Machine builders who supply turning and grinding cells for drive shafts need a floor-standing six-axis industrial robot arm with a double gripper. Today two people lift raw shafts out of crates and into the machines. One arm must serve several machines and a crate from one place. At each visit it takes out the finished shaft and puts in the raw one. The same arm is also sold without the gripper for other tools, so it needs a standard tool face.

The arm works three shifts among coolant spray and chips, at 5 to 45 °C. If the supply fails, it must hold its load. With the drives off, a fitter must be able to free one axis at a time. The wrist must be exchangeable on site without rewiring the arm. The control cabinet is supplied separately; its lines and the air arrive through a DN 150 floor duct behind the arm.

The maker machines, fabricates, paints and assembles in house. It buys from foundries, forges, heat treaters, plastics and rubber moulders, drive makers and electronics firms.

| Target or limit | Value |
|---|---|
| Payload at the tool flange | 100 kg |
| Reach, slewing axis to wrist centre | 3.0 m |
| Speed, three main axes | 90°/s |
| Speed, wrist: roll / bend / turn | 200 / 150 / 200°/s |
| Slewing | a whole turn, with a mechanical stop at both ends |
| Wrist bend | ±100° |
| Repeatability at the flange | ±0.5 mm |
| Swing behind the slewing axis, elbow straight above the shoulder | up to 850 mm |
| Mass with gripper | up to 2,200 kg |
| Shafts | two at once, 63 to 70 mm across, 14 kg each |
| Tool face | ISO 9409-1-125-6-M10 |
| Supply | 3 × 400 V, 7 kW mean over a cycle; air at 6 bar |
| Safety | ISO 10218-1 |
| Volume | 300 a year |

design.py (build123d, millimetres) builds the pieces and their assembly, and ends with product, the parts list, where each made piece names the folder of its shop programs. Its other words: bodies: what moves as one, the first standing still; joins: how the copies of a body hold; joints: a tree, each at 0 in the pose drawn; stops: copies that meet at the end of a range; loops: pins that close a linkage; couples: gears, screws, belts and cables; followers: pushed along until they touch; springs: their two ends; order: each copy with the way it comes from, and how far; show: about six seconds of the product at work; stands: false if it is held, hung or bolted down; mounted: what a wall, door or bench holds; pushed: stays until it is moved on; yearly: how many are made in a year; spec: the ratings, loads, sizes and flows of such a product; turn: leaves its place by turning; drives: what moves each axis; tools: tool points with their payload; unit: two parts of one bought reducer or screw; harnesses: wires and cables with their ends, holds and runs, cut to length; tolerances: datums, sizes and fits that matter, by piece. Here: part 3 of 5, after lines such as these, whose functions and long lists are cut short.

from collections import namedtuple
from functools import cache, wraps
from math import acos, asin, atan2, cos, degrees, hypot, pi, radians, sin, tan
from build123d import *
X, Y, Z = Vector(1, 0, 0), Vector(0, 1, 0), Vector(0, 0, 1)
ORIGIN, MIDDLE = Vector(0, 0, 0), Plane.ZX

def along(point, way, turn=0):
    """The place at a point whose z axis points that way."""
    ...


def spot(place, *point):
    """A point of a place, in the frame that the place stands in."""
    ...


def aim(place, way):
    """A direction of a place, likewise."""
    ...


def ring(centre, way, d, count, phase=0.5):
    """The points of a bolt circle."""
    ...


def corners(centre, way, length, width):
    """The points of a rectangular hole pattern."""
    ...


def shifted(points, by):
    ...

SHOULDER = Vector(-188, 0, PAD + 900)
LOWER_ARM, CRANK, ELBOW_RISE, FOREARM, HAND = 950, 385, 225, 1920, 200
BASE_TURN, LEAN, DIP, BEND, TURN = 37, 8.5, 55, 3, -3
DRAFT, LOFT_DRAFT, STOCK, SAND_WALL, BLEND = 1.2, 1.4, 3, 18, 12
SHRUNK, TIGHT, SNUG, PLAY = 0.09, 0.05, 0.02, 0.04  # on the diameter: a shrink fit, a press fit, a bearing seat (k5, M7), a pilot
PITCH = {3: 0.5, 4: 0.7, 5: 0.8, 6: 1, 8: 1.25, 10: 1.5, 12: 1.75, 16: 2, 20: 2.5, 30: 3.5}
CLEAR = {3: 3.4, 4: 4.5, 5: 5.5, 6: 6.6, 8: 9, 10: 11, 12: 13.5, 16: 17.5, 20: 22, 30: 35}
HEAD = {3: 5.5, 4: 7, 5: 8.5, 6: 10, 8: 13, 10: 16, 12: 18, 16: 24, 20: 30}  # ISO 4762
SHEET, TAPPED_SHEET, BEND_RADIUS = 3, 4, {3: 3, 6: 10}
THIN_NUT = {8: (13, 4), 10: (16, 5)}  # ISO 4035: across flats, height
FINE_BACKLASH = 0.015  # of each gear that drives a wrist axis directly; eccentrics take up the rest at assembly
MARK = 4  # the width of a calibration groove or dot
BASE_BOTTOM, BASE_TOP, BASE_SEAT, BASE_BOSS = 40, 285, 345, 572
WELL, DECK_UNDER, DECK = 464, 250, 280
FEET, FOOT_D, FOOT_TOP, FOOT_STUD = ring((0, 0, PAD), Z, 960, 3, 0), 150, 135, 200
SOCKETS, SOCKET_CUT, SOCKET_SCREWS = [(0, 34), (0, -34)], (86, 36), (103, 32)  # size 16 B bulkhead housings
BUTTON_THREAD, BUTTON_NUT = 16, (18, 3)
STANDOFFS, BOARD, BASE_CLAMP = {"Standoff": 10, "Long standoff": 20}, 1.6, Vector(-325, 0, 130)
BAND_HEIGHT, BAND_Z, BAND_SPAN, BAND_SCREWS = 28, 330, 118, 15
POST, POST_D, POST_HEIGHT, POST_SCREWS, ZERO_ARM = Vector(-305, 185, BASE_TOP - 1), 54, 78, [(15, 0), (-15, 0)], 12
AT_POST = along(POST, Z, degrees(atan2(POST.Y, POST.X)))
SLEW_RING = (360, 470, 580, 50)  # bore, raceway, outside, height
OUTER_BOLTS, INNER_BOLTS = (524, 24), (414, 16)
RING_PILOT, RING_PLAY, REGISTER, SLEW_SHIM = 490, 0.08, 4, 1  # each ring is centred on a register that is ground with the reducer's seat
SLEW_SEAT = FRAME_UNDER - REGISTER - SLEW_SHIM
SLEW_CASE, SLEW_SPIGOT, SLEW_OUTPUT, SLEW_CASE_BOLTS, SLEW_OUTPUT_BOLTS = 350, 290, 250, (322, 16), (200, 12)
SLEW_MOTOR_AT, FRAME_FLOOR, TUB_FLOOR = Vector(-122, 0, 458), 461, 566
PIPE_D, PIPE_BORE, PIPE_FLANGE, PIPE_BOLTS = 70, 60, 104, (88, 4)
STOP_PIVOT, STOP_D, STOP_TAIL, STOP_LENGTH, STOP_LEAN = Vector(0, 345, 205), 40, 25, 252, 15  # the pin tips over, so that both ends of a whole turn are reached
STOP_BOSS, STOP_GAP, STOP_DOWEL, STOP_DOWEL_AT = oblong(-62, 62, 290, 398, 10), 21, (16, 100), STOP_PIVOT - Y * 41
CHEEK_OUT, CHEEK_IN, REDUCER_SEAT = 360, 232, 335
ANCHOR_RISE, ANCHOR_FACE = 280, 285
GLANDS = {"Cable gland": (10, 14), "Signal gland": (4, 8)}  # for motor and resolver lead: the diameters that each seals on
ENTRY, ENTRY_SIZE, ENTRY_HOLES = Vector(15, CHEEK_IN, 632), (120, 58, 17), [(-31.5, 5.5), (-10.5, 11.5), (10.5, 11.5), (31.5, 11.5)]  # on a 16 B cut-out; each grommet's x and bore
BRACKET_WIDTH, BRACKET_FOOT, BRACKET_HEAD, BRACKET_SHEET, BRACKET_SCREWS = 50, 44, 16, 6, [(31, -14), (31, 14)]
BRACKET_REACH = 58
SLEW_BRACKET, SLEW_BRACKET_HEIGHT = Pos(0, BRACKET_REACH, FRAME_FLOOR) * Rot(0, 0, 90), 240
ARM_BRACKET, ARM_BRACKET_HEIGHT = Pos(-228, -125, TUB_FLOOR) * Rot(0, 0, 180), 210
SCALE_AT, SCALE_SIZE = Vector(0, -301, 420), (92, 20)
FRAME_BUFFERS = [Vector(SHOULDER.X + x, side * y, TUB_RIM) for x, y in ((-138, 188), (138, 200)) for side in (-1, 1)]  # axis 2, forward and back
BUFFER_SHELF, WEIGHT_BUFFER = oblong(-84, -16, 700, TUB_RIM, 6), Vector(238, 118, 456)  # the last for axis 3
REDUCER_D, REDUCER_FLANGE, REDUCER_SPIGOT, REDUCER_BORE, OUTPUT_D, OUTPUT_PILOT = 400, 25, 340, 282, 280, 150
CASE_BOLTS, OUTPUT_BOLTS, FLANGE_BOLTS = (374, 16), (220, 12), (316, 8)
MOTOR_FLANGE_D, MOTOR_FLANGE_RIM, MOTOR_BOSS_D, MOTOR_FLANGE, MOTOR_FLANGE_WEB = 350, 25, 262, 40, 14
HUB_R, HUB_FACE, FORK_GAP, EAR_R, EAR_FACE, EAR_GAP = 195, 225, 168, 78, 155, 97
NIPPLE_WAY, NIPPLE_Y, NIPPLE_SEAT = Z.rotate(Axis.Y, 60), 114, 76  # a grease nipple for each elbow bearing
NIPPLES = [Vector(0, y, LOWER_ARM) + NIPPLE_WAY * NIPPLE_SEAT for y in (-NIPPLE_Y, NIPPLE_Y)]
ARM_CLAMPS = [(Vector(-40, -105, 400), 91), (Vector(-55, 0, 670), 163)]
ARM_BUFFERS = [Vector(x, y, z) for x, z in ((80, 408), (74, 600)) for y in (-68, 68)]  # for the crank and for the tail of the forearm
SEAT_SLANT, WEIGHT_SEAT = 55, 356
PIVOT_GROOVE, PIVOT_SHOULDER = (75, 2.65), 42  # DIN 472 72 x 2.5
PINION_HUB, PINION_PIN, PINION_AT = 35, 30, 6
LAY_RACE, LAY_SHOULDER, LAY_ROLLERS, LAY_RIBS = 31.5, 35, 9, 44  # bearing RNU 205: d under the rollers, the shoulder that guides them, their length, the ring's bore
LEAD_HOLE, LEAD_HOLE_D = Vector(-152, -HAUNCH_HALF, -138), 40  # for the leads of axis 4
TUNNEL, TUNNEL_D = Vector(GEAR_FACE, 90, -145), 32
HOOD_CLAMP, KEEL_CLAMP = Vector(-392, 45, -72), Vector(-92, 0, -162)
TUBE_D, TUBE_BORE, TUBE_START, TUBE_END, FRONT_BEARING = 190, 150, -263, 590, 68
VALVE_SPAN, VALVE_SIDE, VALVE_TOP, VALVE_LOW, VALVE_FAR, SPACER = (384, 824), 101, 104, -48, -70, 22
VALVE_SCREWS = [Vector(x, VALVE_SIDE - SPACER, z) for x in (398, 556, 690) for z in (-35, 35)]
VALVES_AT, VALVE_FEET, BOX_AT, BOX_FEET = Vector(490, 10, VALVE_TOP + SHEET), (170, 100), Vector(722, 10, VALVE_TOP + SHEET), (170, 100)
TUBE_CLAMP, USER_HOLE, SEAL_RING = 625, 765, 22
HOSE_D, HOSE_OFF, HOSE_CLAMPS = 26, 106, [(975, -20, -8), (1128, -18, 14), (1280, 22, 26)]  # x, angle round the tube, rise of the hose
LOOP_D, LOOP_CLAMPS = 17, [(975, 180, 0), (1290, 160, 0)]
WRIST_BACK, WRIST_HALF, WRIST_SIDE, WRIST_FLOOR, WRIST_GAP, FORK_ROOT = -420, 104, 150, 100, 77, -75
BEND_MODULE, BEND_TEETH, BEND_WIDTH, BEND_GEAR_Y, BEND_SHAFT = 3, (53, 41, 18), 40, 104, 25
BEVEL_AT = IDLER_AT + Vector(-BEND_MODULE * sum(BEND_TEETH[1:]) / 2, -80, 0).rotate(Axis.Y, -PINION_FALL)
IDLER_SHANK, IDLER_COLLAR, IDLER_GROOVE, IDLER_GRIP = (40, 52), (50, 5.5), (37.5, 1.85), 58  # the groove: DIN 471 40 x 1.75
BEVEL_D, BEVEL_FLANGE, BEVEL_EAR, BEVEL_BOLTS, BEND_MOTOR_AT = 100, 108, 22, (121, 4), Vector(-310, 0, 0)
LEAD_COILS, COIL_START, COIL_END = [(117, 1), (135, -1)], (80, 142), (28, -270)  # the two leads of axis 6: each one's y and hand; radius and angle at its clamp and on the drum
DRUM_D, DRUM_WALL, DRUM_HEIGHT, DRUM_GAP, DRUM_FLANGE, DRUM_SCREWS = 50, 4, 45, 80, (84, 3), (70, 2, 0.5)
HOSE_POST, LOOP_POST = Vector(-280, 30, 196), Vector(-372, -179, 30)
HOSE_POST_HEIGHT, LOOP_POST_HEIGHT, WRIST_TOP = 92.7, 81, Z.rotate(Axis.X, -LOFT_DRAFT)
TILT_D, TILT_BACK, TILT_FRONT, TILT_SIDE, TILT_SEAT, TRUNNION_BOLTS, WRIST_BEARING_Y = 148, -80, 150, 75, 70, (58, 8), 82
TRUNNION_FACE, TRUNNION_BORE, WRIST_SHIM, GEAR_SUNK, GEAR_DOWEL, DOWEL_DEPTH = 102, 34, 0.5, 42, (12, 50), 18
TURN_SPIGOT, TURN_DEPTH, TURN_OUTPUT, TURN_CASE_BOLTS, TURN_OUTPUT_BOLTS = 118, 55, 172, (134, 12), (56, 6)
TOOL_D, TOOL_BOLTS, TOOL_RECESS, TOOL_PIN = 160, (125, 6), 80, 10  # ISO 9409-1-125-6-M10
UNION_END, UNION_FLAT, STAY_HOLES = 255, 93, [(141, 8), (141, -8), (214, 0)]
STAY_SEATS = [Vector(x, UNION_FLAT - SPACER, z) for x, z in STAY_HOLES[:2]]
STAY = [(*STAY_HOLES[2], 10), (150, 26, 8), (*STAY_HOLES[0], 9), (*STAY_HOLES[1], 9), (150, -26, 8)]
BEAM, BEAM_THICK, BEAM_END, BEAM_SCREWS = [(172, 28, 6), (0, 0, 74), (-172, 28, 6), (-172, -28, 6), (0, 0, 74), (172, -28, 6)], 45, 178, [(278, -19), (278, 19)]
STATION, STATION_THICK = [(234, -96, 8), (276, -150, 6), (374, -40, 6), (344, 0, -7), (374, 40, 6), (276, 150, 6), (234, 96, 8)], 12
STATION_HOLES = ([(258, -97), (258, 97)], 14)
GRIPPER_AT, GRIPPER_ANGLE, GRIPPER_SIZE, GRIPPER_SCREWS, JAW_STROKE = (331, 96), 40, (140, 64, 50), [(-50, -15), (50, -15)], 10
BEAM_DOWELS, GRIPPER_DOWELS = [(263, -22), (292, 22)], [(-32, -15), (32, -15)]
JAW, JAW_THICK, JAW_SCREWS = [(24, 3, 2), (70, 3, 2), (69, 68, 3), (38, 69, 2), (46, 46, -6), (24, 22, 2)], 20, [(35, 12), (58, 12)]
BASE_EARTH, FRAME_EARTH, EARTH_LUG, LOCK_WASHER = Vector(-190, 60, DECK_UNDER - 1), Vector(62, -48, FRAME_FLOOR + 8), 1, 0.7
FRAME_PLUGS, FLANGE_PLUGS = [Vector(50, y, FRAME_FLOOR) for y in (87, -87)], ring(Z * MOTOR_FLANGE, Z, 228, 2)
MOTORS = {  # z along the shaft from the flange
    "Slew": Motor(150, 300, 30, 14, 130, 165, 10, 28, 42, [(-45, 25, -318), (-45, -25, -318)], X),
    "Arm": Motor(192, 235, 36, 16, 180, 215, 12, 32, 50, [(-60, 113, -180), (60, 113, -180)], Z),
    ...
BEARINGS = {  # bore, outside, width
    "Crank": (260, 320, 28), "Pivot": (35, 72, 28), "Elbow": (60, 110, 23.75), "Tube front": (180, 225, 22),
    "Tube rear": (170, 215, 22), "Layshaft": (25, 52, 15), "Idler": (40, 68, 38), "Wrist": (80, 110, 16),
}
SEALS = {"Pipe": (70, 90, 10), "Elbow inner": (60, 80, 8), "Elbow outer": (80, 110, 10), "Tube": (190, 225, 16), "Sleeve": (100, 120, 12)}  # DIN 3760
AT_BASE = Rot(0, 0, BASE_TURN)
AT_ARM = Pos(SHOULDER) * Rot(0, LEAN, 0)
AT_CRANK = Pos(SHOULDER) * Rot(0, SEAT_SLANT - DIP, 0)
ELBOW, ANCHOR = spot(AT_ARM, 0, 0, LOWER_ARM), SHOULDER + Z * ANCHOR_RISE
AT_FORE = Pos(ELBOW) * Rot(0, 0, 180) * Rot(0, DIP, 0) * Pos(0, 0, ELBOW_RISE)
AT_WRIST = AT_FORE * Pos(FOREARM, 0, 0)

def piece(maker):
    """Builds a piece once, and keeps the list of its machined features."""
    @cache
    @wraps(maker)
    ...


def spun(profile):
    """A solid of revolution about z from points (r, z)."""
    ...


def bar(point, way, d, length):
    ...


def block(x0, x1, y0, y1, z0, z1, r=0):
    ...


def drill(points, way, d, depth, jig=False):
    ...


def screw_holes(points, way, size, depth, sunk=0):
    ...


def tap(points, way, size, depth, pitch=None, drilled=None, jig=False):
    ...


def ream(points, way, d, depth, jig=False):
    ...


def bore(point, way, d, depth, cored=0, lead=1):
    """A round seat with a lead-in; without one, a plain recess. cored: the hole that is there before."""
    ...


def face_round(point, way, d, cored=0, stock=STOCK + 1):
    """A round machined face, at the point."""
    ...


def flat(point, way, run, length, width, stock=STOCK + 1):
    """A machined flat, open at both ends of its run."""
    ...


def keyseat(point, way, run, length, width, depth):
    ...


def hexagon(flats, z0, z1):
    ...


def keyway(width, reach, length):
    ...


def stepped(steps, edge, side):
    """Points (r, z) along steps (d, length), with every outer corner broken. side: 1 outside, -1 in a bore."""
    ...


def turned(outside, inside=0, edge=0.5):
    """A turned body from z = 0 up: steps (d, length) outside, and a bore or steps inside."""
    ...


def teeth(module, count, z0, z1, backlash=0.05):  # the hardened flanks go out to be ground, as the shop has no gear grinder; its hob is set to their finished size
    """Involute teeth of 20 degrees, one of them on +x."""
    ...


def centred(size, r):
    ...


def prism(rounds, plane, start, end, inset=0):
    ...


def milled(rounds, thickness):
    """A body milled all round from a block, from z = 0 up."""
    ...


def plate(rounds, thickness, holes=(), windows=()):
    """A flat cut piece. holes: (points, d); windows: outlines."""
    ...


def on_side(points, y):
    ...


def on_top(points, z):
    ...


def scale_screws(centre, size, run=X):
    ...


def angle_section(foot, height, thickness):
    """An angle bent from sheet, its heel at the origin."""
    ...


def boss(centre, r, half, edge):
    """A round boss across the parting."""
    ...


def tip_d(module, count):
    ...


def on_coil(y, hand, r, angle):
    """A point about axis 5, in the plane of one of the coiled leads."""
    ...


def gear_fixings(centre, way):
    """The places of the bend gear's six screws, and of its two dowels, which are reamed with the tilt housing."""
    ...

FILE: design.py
@piece
def make_bend_pinion():
    with BuildPart() as pinion:
        turned([(tip_d(BEND_MODULE, BEND_TEETH[2]), BEND_WIDTH)], BEND_SHAFT - TIGHT)
        keyway(8, BEND_SHAFT / 2 + 3.3, BEND_WIDTH)  # DIN 6885
        teeth(BEND_MODULE, BEND_TEETH[2], 0, BEND_WIDTH, FINE_BACKLASH)
    return pinion.part


@piece
def make_trunnion():
    journal, _, width = BEARINGS["Wrist"]
    seat = WRIST_BEARING_Y + width - TILT_SEAT - WRIST_SHIM
    with BuildPart() as trunnion:
        turned([(journal - PLAY, seat - width - 2), (journal + SNUG, width + 2), (90, 4)], TRUNNION_BORE, 1)
        screw_holes(ring(Z * (seat + 4), Z, *TRUNNION_BOLTS), Z, 10, seat + 3.5, 12)
        tap(ring(Z * (seat + 4), Z, *DRUM_SCREWS), Z, 4, 8)
    return trunnion.part


@piece
def make_lead_drum():
    """It turns with the tilt housing. The leads of axis 6 leave by its gap, are tied to its wall and coil round it like a clock's spring."""
    (rim, thick), r = DRUM_FLANGE, (DRUM_D - DRUM_WALL) / 2
    with BuildPart() as drum:
        add(spun([*stepped([(TRUNNION_BORE - 0.6, 8), (rim, thick)], 0.5, 1), *stepped([(TRUNNION_BORE - 6, 8 + thick)], 1, -1)[::-1]]).translate(Z * -8))
        with BuildSketch():
            SlotArc(Edge.make_circle(r, start_angle=DRUM_GAP / 2, end_angle=360 - DRUM_GAP / 2), DRUM_WALL)
        extrude(amount=DRUM_HEIGHT)
        with Locations(*[(0, -hand * r, y - TRUNNION_FACE + off) for y, hand in LEAD_COILS for off in (-4, 4)]):
            Box(5, 2 * DRUM_WALL, 2, mode=Mode.SUBTRACT)
        with Locations(*ring(ORIGIN, Z, *DRUM_SCREWS)):
            Hole(CLEAR[4] / 2)
    return drum.part


@piece
def make_wrist_shim():
    """Its thickness is chosen at assembly, to preload the two wrist bearings."""
    return plate(centred((76, 76), 36), WRIST_SHIM, [(ring(ORIGIN, Z, *TRUNNION_BOLTS), CLEAR[10]), ([ORIGIN], TRUNNION_BORE + 4)])


@cache
def tilt_housing_skin():
    r = TILT_D / 2
    with BuildPart() as skin:
        add(along(ORIGIN, X, 90) * spun([(0, TILT_BACK - 6), (r - 14, TILT_BACK), (r, TILT_BACK + 14), (r, TILT_FRONT + STOCK), (0, TILT_FRONT + STOCK)]))
        add(boss(ORIGIN, 51, TILT_SIDE + STOCK, 2))
    return skin.part


@cache
def tilt_housing_room():
    with BuildPart() as room:
        add(prism(centred((100, 100), 22), Plane.YZ, TILT_BACK + 12, TILT_FRONT - TURN_DEPTH))
        add(bar(X * (TILT_FRONT - TURN_DEPTH - 5), X, TURN_SPIGOT - 2 * STOCK, TURN_DEPTH + 10))
    return room.part


@piece
def make_tilt_housing():
    with BuildPart() as housing:
        add(tilt_housing_skin())
        add(tilt_housing_room(), mode=Mode.SUBTRACT)
        face_round(X * TILT_FRONT, X, TILT_D + 8, TURN_SPIGOT - 2 * STOCK)
        bore(X * TILT_FRONT, X, TURN_SPIGOT, TURN_DEPTH + 2, TURN_SPIGOT - 2 * STOCK)
        tap(ring(X * TILT_FRONT, X, *TURN_CASE_BOLTS), X, 6, 14)
        for way in (Y, -Y):
            flat(way * TILT_SIDE, way, X, 110, 110)
            bore(way * TILT_SIDE, way, BEARINGS["Wrist"][0], TILT_SIDE - TILT_SEAT, lead=0.5)
        bolts, dowels = gear_fixings(-Y * TILT_SEAT, -Y)
        tap(bolts, -Y, 10, 26)
        ream(dowels, -Y, GEAR_DOWEL[0] - SNUG, 22)
        keyseat((126, -TILT_D / 2, 0), -Y, X, 54, MARK, 1)  # meets the dots on wrist and tool flange at the zeros of axes 5 and 6
        tap(ring(Y * TILT_SEAT, Y, *TRUNNION_BOLTS), Y, 10, 26)
        drill([Y * TILT_SEAT], Y, TRUNNION_BORE, 24)
        flat((STAY_SEATS[0] + STAY_SEATS[1]) / 2, Y, Z, 50, 40)
        tap(STAY_SEATS, Y, 6, 18)
    return housing.part


@piece
def make_tool_flange():
    length = HAND - TURN_OUTPUT + 4
    with BuildPart() as flange:
        turned([(30 - PLAY, 4), (TOOL_D, length - 4)], [(0, length - 8), (TOOL_RECESS, 8)], 1)
        screw_holes(ring(Z * (length - 8), Z, *TURN_OUTPUT_BOLTS), Z, 10, length - 12, 10)
        tap(ring(Z * length, Z, *TOOL_BOLTS), Z, 10, length, jig=True)
        ream(ring(Z * length, Z, TOOL_BOLTS[0], 1, 0), Z, TOOL_PIN, 11)
        drill([Vector(-TOOL_D / 2, 0, 9)], -X, MARK, 2, jig=True)  # the zero of axis 6
    return flange.part


# ==== Valve bracket and gripper
@piece
def make_valve_bracket():
    with BuildPart() as bracket:
        heel = Plane((VALVE_SPAN[0], VALVE_SIDE + SHEET, VALVE_TOP + SHEET), -Y, X)
        extrude(heel * angle_section(VALVE_SIDE + SHEET - VALVE_FAR, VALVE_TOP + SHEET - VALVE_LOW, SHEET), VALVE_SPAN[1] - VALVE_SPAN[0])
        for p in VALVE_SCREWS:
            add(bar(p, Y, 7, 40), mode=Mode.SUBTRACT)
        for p in corners(VALVES_AT, Z, *VALVE_FEET) + corners(BOX_AT, Z, *BOX_FEET):
            add(bar(p, -Z, CLEAR[5], SHEET), mode=Mode.SUBTRACT)
    return bracket.part


@piece
def make_spacer():
    with BuildPart() as spacer:
        turned([(15, SPACER)], CLEAR[6])
    return spacer.part


@piece
def make_union_stay():
    return plate(STAY, SHEET, [(STAY_HOLES, 7)])


@piece
def make_gripper_beam():
    with BuildPart() as beam:
        milled(BEAM, BEAM_THICK)
        screw_holes(ring(Z * BEAM_THICK, Z, *TOOL_BOLTS), Z, 10, BEAM_THICK, 25)
        bore(ORIGIN, -Z, TOOL_RECESS, 8)
        ream([X * TOOL_BOLTS[0] / 2], -Z, TOOL_PIN, 11)
        for way in (X, -X):
            bolts, dowels = ([Vector(way.X * BEAM_END, way.X * z, x - UNION_END) for x, z in points] for points in (BEAM_SCREWS, BEAM_DOWELS))
            tap(bolts, way, 12, 26, jig=True)
            ream(dowels, way, 6 - SNUG, 10, jig=True)
    return beam.part


def gripper_place(side):
    """A gripper unit on its plate: z the way its jaws point, x along their stroke."""
    return Pos(GRIPPER_AT[0], 0, side * GRIPPER_AT[1]) * Rot(0, 90 - side * GRIPPER_ANGLE, 0)


@piece
def make_gripper_plate():
    on_plate = lambda points: [(p.X, p.Z) for side in (1, -1) for p in (spot(gripper_place(side), x, 0, z) for x, z in points)]
    with BuildPart() as station:
        add(plate(STATION, STATION_THICK, [(BEAM_SCREWS, CLEAR[12]), (on_plate(GRIPPER_SCREWS), CLEAR[8]), STATION_HOLES]))
        ream(on_top(BEAM_DOWELS, STATION_THICK), Z, 6, 6.5, jig=True)  # blind, so that the pins are shut in
        ream(on_top(on_plate(GRIPPER_DOWELS), STATION_THICK), Z, 6 - SNUG, STATION_THICK + 1, jig=True)
    return station.part


@piece
def make_jaw():
    with BuildPart() as jaw:
        add(plate(JAW, JAW_THICK))
        drill(on_top(JAW_SCREWS, JAW_THICK), Z, CLEAR[6], JAW_THICK + 1, jig=True)
    return jaw.part


# ==== Bought parts, to their outer sizes
def tube_of(inside, outside, z0, z1):
    return spun([(inside / 2, z0), (outside / 2, z0), (outside / 2, z1), (inside / 2, z1)])


def unit(solids, less=()):
    with BuildPart() as part:
        add(list(solids))
        if less:
            add(list(less), mode=Mode.SUBTRACT)
    return part.part


def pins(points, way, d, length):
    return [bar(p, way, d, length) for p in points]


def threads(points, way, size, length, male=False, pitch=None):
    return [{"male": male, "d": size, "pitch": pitch or PITCH[size], "from": Vector(p), "to": Vector(p) + way * length} for p in points]


def tapped(name):
    """The holes of a bought part's inside threads."""
    return [bar(t["from"], t["to"] - t["from"], t["d"], (t["to"] - t["from"]).length) for t in THREADS[name] if not t["male"]]


SLIDE_SCREWS = [Vector(x, JAW_THICK / 2, z) for x, z in JAW_SCREWS]
THREADS = {
    "Foot stud": threads([ORIGIN], Z, 30, FOOT_STUD, True), "Foot nut": threads([ORIGIN], Z, 30, 45),
    "Slew reducer output": threads(ring(Z * (DECK - SLEW_SEAT), Z, *SLEW_OUTPUT_BOLTS), Z, 16, 32),
    "Arm reducer case": threads(ring(Z * REDUCER_FLANGE, Z, *FLANGE_BOLTS), -Z, 12, 26),
    "Turn reducer case": threads(ring(Z * -TURN_DEPTH, Z, MOTORS["Turn"].circle, 4), Z, 6, 12),
    "Turn reducer output": threads(ring(Z * (TURN_OUTPUT - TILT_FRONT), Z, *TURN_OUTPUT_BOLTS), -Z, 10, 20),
    "Elbow nut": threads([ORIGIN], Z, 60, 11, pitch=2), "Tube nut": threads([ORIGIN], Z, 165, 16, pitch=2),
    "Rod end": threads([Z * -40], -Z, 30, 70, True, 2), "Buffer": threads([ORIGIN], -Z, 10, 14, True),
    **{name: threads([ORIGIN], -Z, 20, 8, True, 1.5) for name in GLANDS}, "Gland nut": threads([ORIGIN], Z, 20, 3, pitch=1.5),
    "Air inlet": threads([ORIGIN], -Z, 16, 18, True, 1), "Air inlet nut": threads([ORIGIN], Z, 16, 4, pitch=1),
    "Release button": threads([ORIGIN], -Z, BUTTON_THREAD, 14, True, 1), "Button nut": threads([ORIGIN], Z, BUTTON_THREAD, BUTTON_NUT[1], pitch=1),
    **{name: threads([ORIGIN], Z, 3, length) for name, length in STANDOFFS.items()}, "Oil plug": threads([ORIGIN], -Z, 10, 8, True, 1), "Grease nipple": threads([ORIGIN], -Z, 6, 5.5, True),
    "Valve island": threads(corners(ORIGIN, Z, *VALVE_FEET), Z, 5, 12), "Junction box": threads(corners(ORIGIN, Z, *BOX_FEET), Z, 5, 12),
    "Union ring": threads([(UNION_FLAT, 0, STAY_HOLES[2][0] - HAND)], -X, 6, 12),
    "Gripper body": threads(on_side(GRIPPER_SCREWS, GRIPPER_SIZE[1] / 2), -Y, 8, 16), "Gripper slide": threads(SLIDE_SCREWS, Y, 6, 9),
}


@cache
def make_screw(size, length):  # ISO 4762
    r, head = size / 2, HEAD[size] / 2
    return unit([spun([(0, -length), (r - 0.4, -length), (r, 0.4 - length), (r, 0), (head, 0), (head, 0.9 * size), (head - 0.1 * size, size), (0, size)])], [hexagon(0.8 * size, 0.45 * size, size)])


@cache
def make_button_screw(size, length):  # ISO 7380
    r, head, high = size / 2, 0.875 * size, 0.55 * size
    return unit([spun([(0, -length), (r - 0.4, -length), (r, 0.4 - length), (r, 0), (head, 0), (head, 0.15 * high), (0.8 * head, 0.62 * high), (0.45 * head, high), (0, high)])], [hexagon(0.62 * size, 0.3 * high, high)])


@cache
def make_ring(inside, outside, height):
    """Washers and, without a bore, dowels."""
    return unit([spun([*stepped([(outside, height)], 0.3, 1), (inside / 2, height), (inside / 2, 0)])])


@cache
def make_bearing(kind, outer):
    inside, outside, width = BEARINGS[kind]
    middle, ball = (inside + outside) / 4 + 0.04 * outer, min((outside - inside) / 8, width / 3)
    race = [(middle, 0), (middle, width / 2 - ball), (middle + ball, width / 2), (middle, width / 2 + ball), (middle, width)]  # the rolling elements go with the inner ring
    return unit([spun(stepped([(outside, width)], 1, 1) + race[::-1] if outer else race + stepped([(inside, width)], 1, -1)[::-1])])


def make_layshaft_roller_bearing():
    """The outer ring, with its rollers and their cage."""
    _, outside, width = BEARINGS["Layshaft"]
    rib = (LAY_RIBS, (width - LAY_ROLLERS) / 2)
    return unit([spun(stepped([(outside, width)], 1, 1) + stepped([rib, (LAY_RACE, LAY_ROLLERS), rib], 0.3, -1)[::-1])])


@cache
def make_seal(kind):
    """Its open side faces +z."""
    r, outer, width = SEALS[kind][0] / 2, SEALS[kind][1] / 2, SEALS[kind][2]
    return unit([spun([(r + 1.5, 0), (outer, 0), (outer, width), (outer - 2.5, width), (outer - 2.5, 2.5), (r + 3.5, 2.5), (r + 3.5, 0.9 * width), (r + 1, 0.9 * width), (r, 0.75 * width), (r, 0.6 * width)])])


@cache
def make_v_ring():
    r = OUTPUT_D / 2
    return unit([spun([(r, 8), (r, 2), (r + 1.5, 1.5), (r + 5.5, 0), (r + 6.5, 0), (r + 2.5, 2.2), (r + 6.5, 3), (r + 6.5, 8)])])


@cache
def make_o_ring(inside, cord):
    return unit([Solid.make_torus((inside + cord) / 2, cord / 2)])


@cache
def make_lock_nut(size, outside, height, slot, depth):  # DIN 981
    slots = [block(outside / 2 - depth, outside, -slot / 2, slot / 2, 0, height).rotate(Axis.Z, 90 * k) for k in range(4)]
    return unit([spun([(size / 2, 0), (size / 2 + 6, 0), (outside / 2, 2), (outside / 2, height), (size / 2, height)])], slots)


@cache
def make_ring_nut(size, outside, height):
    """With holes in its face, for a pin spanner."""
    return unit([spun([(size / 2, 0), (size / 2 + 6, 0), (outside / 2, 2), (outside / 2, height), (size / 2, height)])], pins(ring(Z * height, Z, (size + outside) / 2, 4), -Z, 5, 5))


@cache
def make_grease_nipple():  # DIN 71412 A
    return unit([hexagon(7, 0, 3), spun([(0, -5.5), (3, -5.5), (3, 3), (2.2, 6), (3.25, 8), (2, 10), (0, 10)])])


@cache
def make_nut(size, flats, height):
    return unit([hexagon(flats, 0, height)], [bar(ORIGIN, Z, size, height)])


@cache
def make_oil_plug():  # DIN 906
    return unit([bar(ORIGIN, -Z, 10, 8)], [hexagon(5, -4, 0)])


@cache
def make_parallel_key(width, height, length):  # DIN 6885 A
    return unit([prism([(side * (length - width) / 2, 0, width / 2) for side in (1, -1)], Plane.XY, 0, height)])


@cache
def make_circlip():  # DIN 471 40 x 1.75
    eyes = [Vector(21.5, y, 0) for y in (4.5, -4.5)]
    return unit([bar(X * -1, Z, 44.3, 1.75), *pins(eyes, Z, 6, 1.75)], [bar(ORIGIN, Z, IDLER_GROOVE[0], 2), block(0, 28, -1.2, 1.2, 0, 2), *pins(eyes, Z, 2.5, 2)])


@cache
def make_bore_circlip():  # DIN 472 72 x 2.5
    eyes = [Vector(32.3, y, 0) for y in (8.7, -8.7)]
    band = bar(ORIGIN, Z, PIVOT_GROOVE[0], 2.5) - bar(X * 1.3, Z, 64.8, 3) - block(0, 40, -8, 8, 0, 3)
    return unit([band, *pins(eyes, Z, 7.8, 2.5)], pins(eyes, Z, 3, 3))


@cache
def make_slewing_ring(outer):
    inside, race, outside, height = SLEW_RING
    if not outer:
        return unit([tube_of(inside, race, 5, height + 5)], pins(ring(ORIGIN, Z, *INNER_BOLTS), Z, CLEAR[12], 60))
    bolts = ring(ORIGIN, Z, *OUTER_BOLTS)
    pockets = [block(250, 295, -21, 21, 22, 35).rotate(Axis.Z, degrees(atan2(p.Y, p.X))) for p in bolts]
    return unit([tube_of(race + 0.1, outside, 0, height)], pins(bolts, Z, CLEAR[12], 30) + pins(shifted(bolts, Z * 30), Z, 20, 30) + pockets + [bar(ORIGIN, Z, RING_PILOT, REGISTER + 1)])


@cache
def make_slew_reducer_case():
    return unit([spun([(126, -105), (148, -105), (148, -30), (SLEW_CASE / 2, -30), (SLEW_CASE / 2, 0), (SLEW_SPIGOT / 2 - PLAY, 0), (SLEW_SPIGOT / 2 - PLAY, 8), (126, 8)])], pins(ring(ORIGIN, Z, *SLEW_CASE_BOLTS), -Z, CLEAR[12], 30))


@cache
def make_slew_reducer_output():
    """The hollow carrier, with the centre gear on top and the gland for the centre pipe's O-ring below."""
    low, r = DECK - SLEW_SEAT, PIPE_D / 2
    gland = [(50, low + 12), (r + 0.15, low + 12), (r + 0.15, low + 3.8), (r + 2.3, low + 3.8), (r + 2.3, low)]
    return unit([spun([*gland, (SLEW_OUTPUT / 2 - PLAY, low), (SLEW_OUTPUT / 2 - PLAY, -100), (125.95, -100), (125.95, 5), (60, 5), (60, 15), (100, 15), (100, 31), (50, 31)])], tapped("Slew reducer output"))


@cache
def make_arm_reducer_case():
    r, top, bolts = REDUCER_BORE / 2, REDUCER_FLANGE, ring(Z * REDUCER_FLANGE, Z, *CASE_BOLTS)
    case = spun([(r, -100), (REDUCER_SPIGOT / 2 - PLAY, -100), (REDUCER_SPIGOT / 2 - PLAY, 0), (REDUCER_D / 2, 0), (REDUCER_D / 2, top), (r, top)])
    return unit([case], [*pins(bolts, -Z, CLEAR[12], top), *pins(bolts, -Z, 20, 12), *tapped("Arm reducer case"), tube_of(289, 297.2, top - 2.3, top)])


@cache
def make_arm_reducer_output():
    """The carrier, with the three spur gears of its eccentric shafts."""
    face, bolts, cranks = HUB_FACE - REDUCER_SEAT, ring(Z * 3, Z, *OUTPUT_BOLTS), ring(Z * 3, Z, 110, 3)
    carrier = spun([(0, face - 6), ((OUTPUT_PILOT - PLAY) / 2, face - 6), ((OUTPUT_PILOT - PLAY) / 2, face), (OUTPUT_D / 2, face), (OUTPUT_D / 2, -95), (140.95, -95), (140.95, 3), (28, 3), (28, -80), (0, -80)])
    return unit([carrier, *pins(cranks, Z, 30, 5), *pins(shifted(cranks, Z * 2), Z, 64, 13)], pins(bolts, -Z, CLEAR[16], 120) + pins(bolts, -Z, 26, 18))


@cache
def make_bevel_case():
    """An open cartridge for a closed gear room. z is its output's axis; the motor's pinion comes in from -x."""
    case = spun([(0, -118), ((BEVEL_D - PLAY) / 2, -118), ((BEVEL_D - PLAY) / 2, 0), (BEVEL_FLANGE / 2, 0), (BEVEL_FLANGE / 2, 10), (18.05, 10), (18.05, -12), (42, -12), (42, -110), (0, -110)])
    bolts = ring(ORIGIN, Z, *BEVEL_BOLTS)
    return unit([case, *pins(bolts, Z, BEVEL_EAR, 10)], [*pins(bolts, Z, CLEAR[8], 10), bar(Z * BEVEL_AT.Y, -X, 36, 60)])


@cache
def make_bevel_output():
    seat, r = BEND_GEAR_Y + BEVEL_AT.Y, BEND_SHAFT / 2
    return unit([spun([(0, -60), (22, -60), (22, -64.8), (40, -64.8), (40, -14), (18, -14), (18, seat), (r, seat), (r, seat + BEND_WIDTH), (0, seat + BEND_WIDTH)]), block(r - 4, r + 3, -4, 4, seat + 2, seat + BEND_WIDTH - 2)])


@cache
def make_turn_reducer_case():
    bolts, low, pilot = ring(Z * 19, Z, *TURN_CASE_BOLTS), -TURN_DEPTH, MOTORS["Turn"].spigot / 2
    case = spun([(15, low + 4), (pilot, low + 4), (pilot, low), (TURN_SPIGOT / 2 - PLAY, low), (TURN_SPIGOT / 2 - PLAY, 0), (TILT_D / 2, 0), (TILT_D / 2, 19), (49.05, 19), (49.05, -40), (15, -40)])
    return unit([case], pins(bolts, -Z, CLEAR[6], 19) + pins(bolts, -Z, 11, 6) + tapped("Turn reducer case"))


@cache
def make_turn_reducer_output():
    return unit([tube_of(30, 98, -38, TURN_OUTPUT - TILT_FRONT)], tapped("Turn reducer output"))


def shaft_key(motor):
    return block(0, motor.shaft / 2 + 2.5, -motor.shaft / 7, motor.shaft / 7, 10, motor.reach)


@cache
def make_diamond_pin():
    """Its upper half is relieved to two lands 0.9 wide, and gives 0.13 each way along x, toward the round dowel."""
    diamond = prism([(2, 0, 0.3), (0, 3.1, 0.3), (-2, 0, 0.3), (0, -3.1, 0.3)], Plane.XY, 10, 20)
    return unit([bar(ORIGIN, Z, 6, 10), bar(Z * 10, Z, 5.95, 10) & diamond])


@cache
def make_input_gear(kind, d, end):
    """A reducer's input gear, keyed and put on its motor's shaft warm; z as for the motor."""
    motor = MOTORS[kind]
    return unit([bar(Z * 8, Z, d, end - 8)], [bar(ORIGIN, Z, motor.shaft - SNUG, motor.reach), shaft_key(motor), Pos(0, 0, -5) * shaft_key(motor)])


def motor_rooms(motor):
    """Diameter, start and end of rotor, brake and resolver."""
    return (0.56 * motor.square, -24, 66 - motor.length), (0.62 * motor.square, 60 - motor.length, 30 - motor.length), (52, 26 - motor.length, 6 - motor.length)


@cache
def make_stator(kind):
    motor = MOTORS[kind]
    bolts, (core, brake, resolver) = ring(ORIGIN, Z, motor.circle, 4), motor_rooms(motor)
    with BuildPart() as stator:
        add(prism(centred((motor.square,) * 2, motor.corner), Plane.XY, -motor.length, 0))
        chamfer(stator.faces().sort_by(Axis.Z)[0].edges(), 4)
        add([bar(ORIGIN, Z, motor.spigot - PLAY, 3.5), *([bar(Z * -motor.length, -Z, 96, 4)] if kind == "Arm" else [])])
        for mouth in map(Vector, motor.sockets):
            heel = mouth - motor.out * 20
            add(bar(heel, motor.out, 24, 20))
            if kind != "Bend":
                add(Pos(heel + (Z if kind == "Slew" else -Y) * 5) * block(-14, 14, -18, 18, -18, 14, 4).rotate(Axis.X, 90 * (kind == "Slew")))
        add(pins(bolts, -Z, CLEAR[motor.screw], motor.flange), mode=Mode.SUBTRACT)
        add([prism([(p.X, p.Y, motor.screw), (p.X * 1.4, p.Y * 1.4, motor.screw * 1.6)], Plane.XY, -motor.length, -motor.flange) for p in bolts], mode=Mode.SUBTRACT)
        add([bar(Z * 4, -Z, motor.shaft + 0.1, motor.length - 2), tube_of(0, core[0] + 1.6, core[1] + 2, core[2] - 2), tube_of(0, *brake), tube_of(0, *resolver)], mode=Mode.SUBTRACT)
    return stator.part


@cache
def make_rotor(kind):
    motor = MOTORS[kind]
    rotor = [tube_of(0, motor.shaft, 8 - motor.length, motor.reach), tube_of(0, *motor_rooms(motor)[0])]
    return unit(rotor, [bar((-PINION_HUB / 2, 0, PINION_AT + PINION_PIN), X, 5, PINION_HUB)]) if kind == "Roll" else unit([*rotor, shaft_key(motor)])


@cache
def make_brake(kind):
    return unit([tube_of(MOTORS[kind].shaft + 0.4, *motor_rooms(MOTORS[kind])[1])])


@cache
def make_resolver(kind):
    return unit([tube_of(MOTORS[kind].shaft + 0.4, *motor_rooms(MOTORS[kind])[2])])


@cache
def make_rod_end():  # ISO 12240-4, series E, 30
    return unit([bar(Y * -9.5, Y, 73, 19), bar(Z * -30, -Z, 30, 80)], [Solid.make_sphere(20.4)])


@cache
def make_rod_end_ball():
    return unit([Solid.make_sphere(20.35).rotate(Axis.X, 90) & bar(Y * -11, Y, 50, 22)], [bar(Y * -12, Y, 30, 24)])


@cache
def make_buffer():
    return unit([spun([(0, -14), (5, -14), (5, 0), (25, 0), (25, 3), (22, 26), (18, 30), (0, 30)])])


@cache
def make_cable_clamp(d, size, stud):
    """A lined clamp of two halves round z, with its stud toward +x."""
    return unit([tube_of(0, d + 8, -8, 8), bar(ORIGIN, X, size, stud), block(-5, 5, -d / 2 - 11, d / 2 + 11, -7, 7, 2)], [bar(Z * -9, Z, d, 18)])


@cache
def make_cable_gland(name):
    return unit([hexagon(24, 0, 14), spun([(0, -8), (10, -8), (10, 0), (11.5, 0), (11.5, 20), (8, 25), (0, 25)])], [bar(Z * -9, Z, GLANDS[name][1], 40)])


@cache
def make_cable_entry():
    """A split frame on its gasket, whose slit grommets close round cables that have their plugs on."""
    high = ENTRY_SIZE[2]
    return unit([prism(centred(ENTRY_SIZE, 5), Plane.XY, 0, high)], [*pins(corners(ORIGIN, Z, *SOCKET_SCREWS), Z, CLEAR[5], high), *[bar(X * x, Z, d, high) for x, d in ENTRY_HOLES]])


@cache
def make_air_inlet():
    return unit([hexagon(22, 0, 10), bar(Z * -18, Z, 16, 42)], [bar(Z * -19, Z, 8, 44)])


@cache
def make_bulkhead_socket():
    flange = plate(centred((114, 44), 5), 4, [(corners(ORIGIN, Z, *SOCKET_SCREWS), CLEAR[4])])
    return unit([flange, prism(centred((93, 43), 5), Plane.XY, 4, 28), block(-40, 40, -17, 17, -10, 0)])


@cache
def make_plug_hood():
    """Its cable leaves toward -x."""
    return unit([block(-47, 47, -22, 22, 28, 100, 6), bar((-45, 0, 72), -X, 34, 32)])


@cache
def make_release_button():
    """It seals on the panel. Its cap lies below the bezel, so that a shoe can't free a brake."""
    r, board = BUTTON_THREAD / 2, -SHEET - STANDOFFS["Long standoff"]
    return unit([spun([(0, board), (7, board), (7, -14), (r, -14), (r, 0), (9.5, 0), (9.5, 1), (8.5, 2), (6, 2), (6, 1.4), (0, 1.4)])])

@cache
def make_grommet():
    r = LEAD_HOLE_D / 2
    return unit([spun([(r - 3, -14), (r, -14), (r, 0), (r + 4, 0), (r + 3, 3), (r - 1, 3), (r - 3, 1)])])


@cache
def make_duct_mouth():
    return unit([spun([(70, 0), (74, 0), (74, 70), (92, 100), (92, 130), (100, 136), (100, 158), (92, 164), (92, 185), (88, 185), (88, 102), (70, 72)])])


HOSE_OUTLET, HOSE_WAY = Vector(100, 108, 48), Vector(cos(radians(33)), 0, -sin(radians(33)))


@cache
def make_valve_island():
    """Four valves with their coils on a manifold, behind a pressure regulator."""
    valves = [s for x in (-110, -72, -34, 4) for s in (block(x, x + 30, -55, 45, 26, 70, 3), block(x + 2, x + 28, 30, 70, 40, 96, 4), bar((x + 15, 68, 66), Y, 18, 10))]
    regulator = [block(-195, -125, -25, 25, 0, 44, 4), bar((-168, 0, 40), Z, 34, 26), bar((-168, 20, 24), Y, 42, 26)]
    outlet = [block(45, 105, -20, HOSE_OUTLET.Y + 12, 24, 72, 5), bar(HOSE_OUTLET, HOSE_WAY, 26, 14)]
    return unit([block(-130, 110, -62, 62, 0, 30, 2), *valves, *regulator, *outlet], tapped("Valve island"))


@cache
def make_junction_box():
    return unit([block(-100, 100, -62, 62, 0, 52, 4), block(-102, 102, -64, 64, 48, 62, 4)], [block(-94, 94, -56, 56, 16, 56), *tapped("Junction box")])


@cache
def make_union_core():
    length = UNION_END - HAND
    return unit([tube_of(0, 150, 0, length), tube_of(0, TOOL_RECESS - PLAY, -6, length + 6), bar((TOOL_BOLTS[0] / 2, 0, -9), Z, TOOL_PIN, length + 18)], pins(ring(ORIGIN, Z, *TOOL_BOLTS), Z, CLEAR[10], length))


UNION_PORTS = [along((-92, 70, 6), (-0.6, 0.75, -0.25)), along((-112, -32, -2), (-0.8, -0.35, -0.45))]


@cache
def make_union_ring():
    return unit([tube_of(0, 180, 2, 26), block(0, UNION_FLAT, -18, 18, 2, 26), *[port * bar(ORIGIN, -Z, 20, 36) for port in UNION_PORTS]], [tube_of(0, 150.1, 0, 30), tube_of(0, TOOL_D + 2, -30, 2), *tapped("Union ring")])


@cache
def make_gripper_body():
    length, width, height = GRIPPER_SIZE
    ways = [w.rotate(Axis.Z, turn) for turn in (0, 180) for w in (block(26 - JAW_STROKE, 66, -8.05, 8.05, -8, 1), block(26 - JAW_STROKE, 66, -13.05, 13.05, -16.05, -7.95))]
    hole, slot = on_side(GRIPPER_DOWELS, width / 2)
    locating = [bar(hole, -Y, 6, 9), prism([(slot.X + x, slot.Z, 3) for x in (1, -1)], Plane.XZ, -slot.Y, 9 - slot.Y)]
    return unit([block(-length / 2, length / 2, -width / 2, width / 2, -height, 0, 2)], [*ways, *locating, block(-66, 66, -4.5, 4.5, -21, -15), *tapped("Gripper body")])


@cache
def make_gripper_slide():
    """With the heel that the jaw bears on, and the rack that keeps the two slides in step."""
    return unit([block(26, 66, -13, 13, -16, -8), block(26, 66, -8, 8, -8, 1), block(26, 66, -8, 19, 0.2, 1), block(26, 77, JAW_THICK / 2, 19, 1, 20), block(72, 77, -8, 19, 1, 20), block(-26, 66, 0.2, 4, -20.5, -16.5), block(26, 66, 0.2, 4, -17, -15)], tapped("Gripper slide"))


# ==== Assembly: where each copy stands, on which body, and the step that puts it there
# Cap screws are 12.9. Every screw, stud, plug, rod end, anchor pin, elbow shaft and elbow nut gets thread lock, which also seals it.
# Gears and pinions with a tight bore go on at 150 C where their shaft already runs in its bearings, to spare these the press force.
# The faces of reducers, motors and gear cover that close a gear room get flange sealant. Axis 4 runs in oil, the other gears in grease.
PLACES, BODIES, JOINS, JOINTS = {}, {"base": []}, [], []


def copies(name, body, *places):
    known = PLACES.setdefault(name, [])
    names = [f"{name}-{len(known) + k + 1}" for k in range(len(places))]
    known += places
    BODIES.setdefault(body, []).extend(names)
    return names


def step(names, way, travel):
    return {"put": names, "from": way, "travel": travel}


def fit(name, body, *places, way=Z, travel=150, joins=()):
    """Copies that come from that way, in their own frame."""
    names = copies(name, body, *places)
    JOINS.extend([n, other, how] for n in names for other, how in joins)
    return step(names, aim(places[0], way), travel)


def last(name):
    return f"{name}-{len(PLACES[name])}"


def screws(size, length, body, place, points, way, kind="Screw"):
    return fit(f"{kind} M{size}x{length}", body, *[place * along(p, way) for p in points], travel=length + 2 * size)


def bearing(kind, place, outer, inner, way=Z, travel=120):
    """outer, inner: each ring's body, and the copy that it is pressed into or onto, unless it floats."""
    rings = [fit(f"{kind} bearing {side} ring", body, place, way=way, travel=travel, joins=[(seat, "press") for seat in seats]) for side, (body, *seats) in (("outer", outer), ("inner", inner))]
    return together(*rings)


def together(first, *others):
    return {**first, "put": [name for s in (first, *others) for name in s["put"]]}


def group(name, steps, way, travel):
    return [{"group": name, "steps": steps}, step([f"@{name}"], way, travel)]


def hinge(name, on, moves, place, axis=Z, **more):
    JOINTS.append({"name": name, "type": "hinge", "on": on, "moves": moves, "at": place.position, "axis": aim(place, axis), **more})


def motor_unit(kind, axis, body, place, screw, gear, turn=0, gear_at=0, travel=300, more=lambda rotor: []):
    """A motor takes its pinion on the bench, and is then screwed to its seat."""
    motor, rotor, spinning = MOTORS[kind], place * Rot(0, 0, turn), f"{axis} rotor"
    hinge(spinning, body, spinning, place)
    parts = [fit(f"{kind} motor {part}", body, place) for part in ("stator", "brake", "resolver")] + [fit(f"{kind} motor rotor", spinning, rotor)]
    pinion = fit(gear, spinning, rotor * Pos(0, 0, gear_at), joins=[(last(f"{kind} motor rotor"), "press")])
    return [*group(f"{axis} motor", [together(*parts), pinion, *more(rotor)], aim(place, -Z), travel), screws(motor.screw, screw, body, place, ring(Z * -motor.flange, Z, motor.circle, 4), -Z)]


def in_mesh(turn, direction, driver, driven):
    """How a gear is turned, to mesh with one that is turned so and sees it in that direction."""
    return direction + 180 + 180 / driven + (direction - turn) * driver / driven


Clamp = namedtuple("Clamp", "body frame middle way stud bore size length nuts")  # way: of the cable; nuts: how far along the stud each lock nut starts
BRACKET_NUTS = [BRACKET_REACH - THIN_NUT[10][1], BRACKET_REACH + BRACKET_SHEET]
CLAMPS = {
    "Base clamp": Clamp("base", AT_BASE, BASE_CLAMP, X, Z, 30, 10, 146, [131]),
    "Slew clamp": Clamp("frame", SLEW_BRACKET, Vector(-BRACKET_REACH, 0, SLEW_BRACKET_HEIGHT), Z, X, 30, 10, 71, BRACKET_NUTS),
    "Shoulder clamp": Clamp("frame", ARM_BRACKET, Vector(-BRACKET_REACH, 0, ARM_BRACKET_HEIGHT), Z, X, 23, 10, 71, BRACKET_NUTS),
    **{name: Clamp("lower arm", AT_ARM, middle, Z, -Y, 23, 10, off + 7, [off]) for name, (middle, off) in zip(("Lower arm clamp", "Fork clamp"), ARM_CLAMPS)},
    "Elbow clamp": Clamp("elbow housing", AT_FORE, KEEL_CLAMP, -X, Z, 23, 8, 36, [18]),
    "Rear clamp": Clamp("elbow housing", AT_FORE, HOOD_CLAMP, Vector(0, -TUNNEL.Y, -TUNNEL.Z).normalized(), X, 20, 10, 96, [81]),
    "Tube clamp": Clamp("forearm", AT_FORE, X * TUBE_CLAMP, X, -Y, 20, 10, 94, [87]),
    "Hose post": Clamp("forearm", AT_WRIST, HOSE_POST, X.rotate(Axis(ORIGIN, WRIST_TOP), -20), -WRIST_TOP, HOSE_D, 10, 105, [HOSE_POST_HEIGHT - 5]),
    "Loop post": Clamp("forearm", AT_WRIST, LOOP_POST, X.rotate(Axis.Y, 25), Y, LOOP_D, 10, LOOP_POST_HEIGHT + 12, [LOOP_POST_HEIGHT - 5]),
}
CLAMP_SIZES = {name: (c.bore, c.size, c.length) for name, c in CLAMPS.items()} | {name: (d, 8, HOSE_OFF - TUBE_BORE // 2) for name, d in (("Hose clamp", HOSE_D), ("Loop clamp", LOOP_D))}
WRIST_CLAMPS = dict(zip(("Wrist clamp", "Long wrist clamp"), LEAD_COILS))
CLAMP_SIZES |= {name: (5, 8, y - WRIST_FLOOR + 10) for name, (y, _) in WRIST_CLAMPS.items()}
HOSE_PLACES, LOOP_PLACES = ([AT_FORE * Rot(angle, 0, 0) * Plane((x, HOSE_OFF, 0), -Y, X.rotate(Axis.Y, -rise)).location for x, angle, rise in row] for row in (HOSE_CLAMPS, LOOP_CLAMPS))


def locked_clamp(name, body, place, nuts, way_out=()):
    """A clamp is screwed in, turned to its cable and locked. A nut between clamp and seat goes on first."""
    _, size, length = CLAMP_SIZES[name]
    nut = lambda at: fit(f"Lock nut M{size}", body, place * along(X * at, X), travel=length - at + 2)
    first, path = {"put": copies(name, body, place)}, [aim(place, -X) * 20, *way_out]
    inner = [nut(at) for at in nuts if length - at > size]
    steps = [{"group": last(name).lower(), "steps": [first, *inner]}, {"put": [f"@{last(name).lower()}"], "path": path}] if inner else [{**first, "path": path}]
    return steps + [nut(at) for at in nuts if length - at <= size]


def clamp(name, *way_out):
    c = CLAMPS[name]
    return locked_clamp(name, c.body, c.frame * Plane(c.middle, c.stud, c.way).location, c.nuts, [spot(c.frame, move) - c.frame.position for move in way_out])


def wrist_clamp(name):
    y, hand = WRIST_CLAMPS[name]
    place = AT_WRIST * Plane(on_coil(y, hand, *COIL_START), -Y, on_coil(0, hand, 1, COIL_START[1] - 100)).location
    return locked_clamp(name, "forearm", place, [y - WRIST_FLOOR - THIN_NUT[8][1]])


def earth(body):
    return [fit(name, body, EARTH_POINTS[body] * Pos(0, 0, EARTH_LUG + z), travel=20) for name, z in (("Earth lock washer", 0), ("Earth screw", LOCK_WASHER))]


def plugs(body, place, points, way):
    return fit("Oil plug", body, *[place * along(p, way) for p in points], travel=20)


def standoffs(kind, body, place, posts):
    """Four of them under a cover."""
    return [fit(kind, body, *[place * Pos(p) for p in corners(Z * -STANDOFFS[kind], Z, *posts)], way=-Z), screws(3, 8, body, place, corners(Z * SHEET, Z, *posts), Z)]


def board_screws(kind, body, place, posts):
    return screws(3, 6, body, place, corners(Z * (-STANDOFFS[kind] - BOARD), Z, *posts), -Z)


def pivot(place, outer, inner):
    """A pivot bearing, from its middle, and its circlip."""
    half = BEARINGS["Pivot"][2] / 2
    return [bearing("Pivot", place * Pos(0, 0, -half), outer, inner), fit("Bore circlip", outer[0], place * Pos(0, 0, half), travel=30, joins=[(outer[1], "snap")])]


def base_and_frame():
    under, outer, post, world = Pos(0, 0, SLEW_SEAT), AT_BASE * Pos(0, 0, BASE_SEAT), AT_BASE * AT_POST, Pos()
    hinge("slew", "base", "frame", under, range=[BASE_TURN - 360, BASE_TURN])
    stop = AT_BASE * Pos(STOP_PIVOT) * Rot(0, -STOP_LEAN, 0)
    hinge("stop pin", "base", "stop pin", stop, Y, range=[0, 2 * STOP_LEAN])
    frame = [
        fit("Frame", "frame", world), fit("Slew shim", "frame", under, way=-Z),
        together(fit("Slew reducer case", "frame", under, way=-Z), fit("Slew reducer output", "base", AT_BASE * under)),
        screws(12, 50, "frame", under, ring(Z * -30, Z, *SLEW_CASE_BOLTS), -Z), fit("Pipe O-ring", "base", Pos(0, 0, DECK + 1.9), way=-Z),
    ]
    return [
        fit("Base", "base", AT_BASE),
        together(fit("Slewing bearing outer ring", "base", outer), fit("Slewing bearing inner ring", "frame", Pos(0, 0, BASE_SEAT))),
        screws(12, 45, "base", outer, ring(Z * 22, Z, *OUTER_BOLTS), Z),
        *[fit("Cam band", "base", AT_BASE * Pos(0, 0, BAND_Z) * Rot(0, 0, turn), way=X, travel=60) for turn in (0, 120, 240)],
        *[screws(8, 12, "base", AT_BASE, [p], p - Z * BAND_Z, "Button screw") for p in ring(Z * BAND_Z, Z, BASE_BOSS + 2 * SHEET, BAND_SCREWS, 0)],
        fit("Stop pin", "stop pin", stop * Pos(0, 0, -STOP_TAIL), travel=120), fit("Stop dowel", "base", AT_BASE * along(STOP_DOWEL_AT, Y), joins=[("Base-1", "press")]),
        *group("frame", frame, Z, 300),
        screws(12, 70, "frame", world, ring(Z * (BASE_SEAT + 5), Z, *INNER_BOLTS), -Z),
        screws(16, 55, "base", AT_BASE, ring(Z * DECK_UNDER, Z, *SLEW_OUTPUT_BOLTS), -Z),
        fit("Centre pipe", "base", AT_BASE * Pos(0, 0, DECK_UNDER - 8), way=-Z, travel=230),
        screws(6, 20, "base", AT_BASE, ring(Z * (DECK_UNDER - 8), Z, *PIPE_BOLTS), -Z),
        fit("Pipe seal", "frame", along(Z * (FRAME_FLOOR - 4), -Z), way=-Z, travel=40, joins=[("Frame-1", "press")]),
        *motor_unit("Slew", "slew", "frame", SLEW_MOTOR, 30, "Slew input gear", travel=850),
        *[s for name, place in (("Slew bracket", SLEW_BRACKET), ("Shoulder bracket", ARM_BRACKET))
          for s in ({"put": copies(name, "frame", place), "path": [aim(place, -X) * 40 + Z * 10, Z * 800]}, screws(6, 16, "frame", place, on_top(BRACKET_SCREWS, BRACKET_SHEET), Z))],
        *clamp("Base clamp"), *clamp("Slew clamp"), *clamp("Shoulder clamp"), fit("Buffer", "frame", *map(Pos, [*FRAME_BUFFERS, WEIGHT_BUFFER])), plugs("frame", world, FRAME_PLUGS, Z),
        *earth("base"), *earth("frame"),
        fit("Zero post", "base", post, travel=25), fit("Zero arm", "base", post * Pos(0, 0, POST_HEIGHT), travel=20),
        screws(8, 110, "base", post, on_top(POST_SCREWS, POST_HEIGHT + ZERO_ARM), Z),
        fit("Slew scale", "frame", along(SCALE_AT, -Y)), screws(4, 8, "frame", world, scale_screws(SCALE_AT - Y * 2, SCALE_SIZE), -Y),
    ]


def shoulder():
    hinge("shoulder", "frame", "lower arm", AT_ARM, -Y, range=[LEAN - 70, LEAN + 70], after={"crank": -DIP})  # each of these two ranges is reached only within FOLD of the other axis
    hinge("crank", "frame", "crank", AT_CRANK, -Y, range=[-28 - DIP, 105 - DIP], after={"shoulder": LEAN + 38.5})
    arm = [
        fit("Lower arm", "lower arm", AT_ARM), *clamp("Lower arm clamp", Y * 60, Z * -650), *clamp("Fork clamp", Y * 55, Vector(50, 0, 40), X * 250),
        fit("Buffer", "lower arm", *[AT_ARM * along(p, X) for p in ARM_BUFFERS]), *earth("lower arm"),
        fit("Grease nipple", "lower arm", *[AT_ARM * along(p, NIPPLE_WAY) for p in NIPPLES], travel=20),
        {"put": copies("Crank", "crank", AT_CRANK), "path": [Y * -60, X * 500]},
        bearing("Crank", along(SHOULDER + Y * (HUB_FACE - BEARINGS["Crank"][2]), Y), ("lower arm",), ("crank", "Crank-1")),
    ]
    steps = group("lower arm", arm, Z, 700)
    for axis, body, way, turn in (("shoulder", "lower arm", -Y, -LEAN), ("crank", "crank", Y, SEAT_SLANT - DIP)):
        seat = along(SHOULDER + way * REDUCER_SEAT, way)
        output, flange = seat * Rot(0, 0, turn), seat * Pos(0, 0, REDUCER_FLANGE)
        reducer = [together(fit("Arm reducer case", "frame", seat), fit("Arm reducer output", body, output)),
                   fit("V-ring", body, output * Pos(0, 0, -100) * Rot(180, 0, 0), joins=[(last("Arm reducer output"), "press")])]
        steps += [
            *group(f"{axis} reducer", reducer, way, 200),
            screws(12, 35, "frame", seat, ring(Z * (REDUCER_FLANGE - 12), Z, *CASE_BOLTS), Z),
            screws(16, 120, body, output, ring(Z * -15, Z, *OUTPUT_BOLTS), Z),
            fit("Flange O-ring", "frame", flange * Pos(0, 0, -1.15)),
            fit("Motor flange", "frame", flange), screws(12, 35, "frame", flange, ring(Z * (MOTOR_FLANGE_RIM - 8), Z, *FLANGE_BOLTS), Z),
            plugs("frame", flange, FLANGE_PLUGS, Z), *motor_unit("Arm", axis, "frame", ARM_MOTOR[axis], 35, "Arm input gear"),
            fit("Anchor pin", "frame", along(ANCHOR + way * (ANCHOR_FACE - 46), way)),
        ]
    return steps
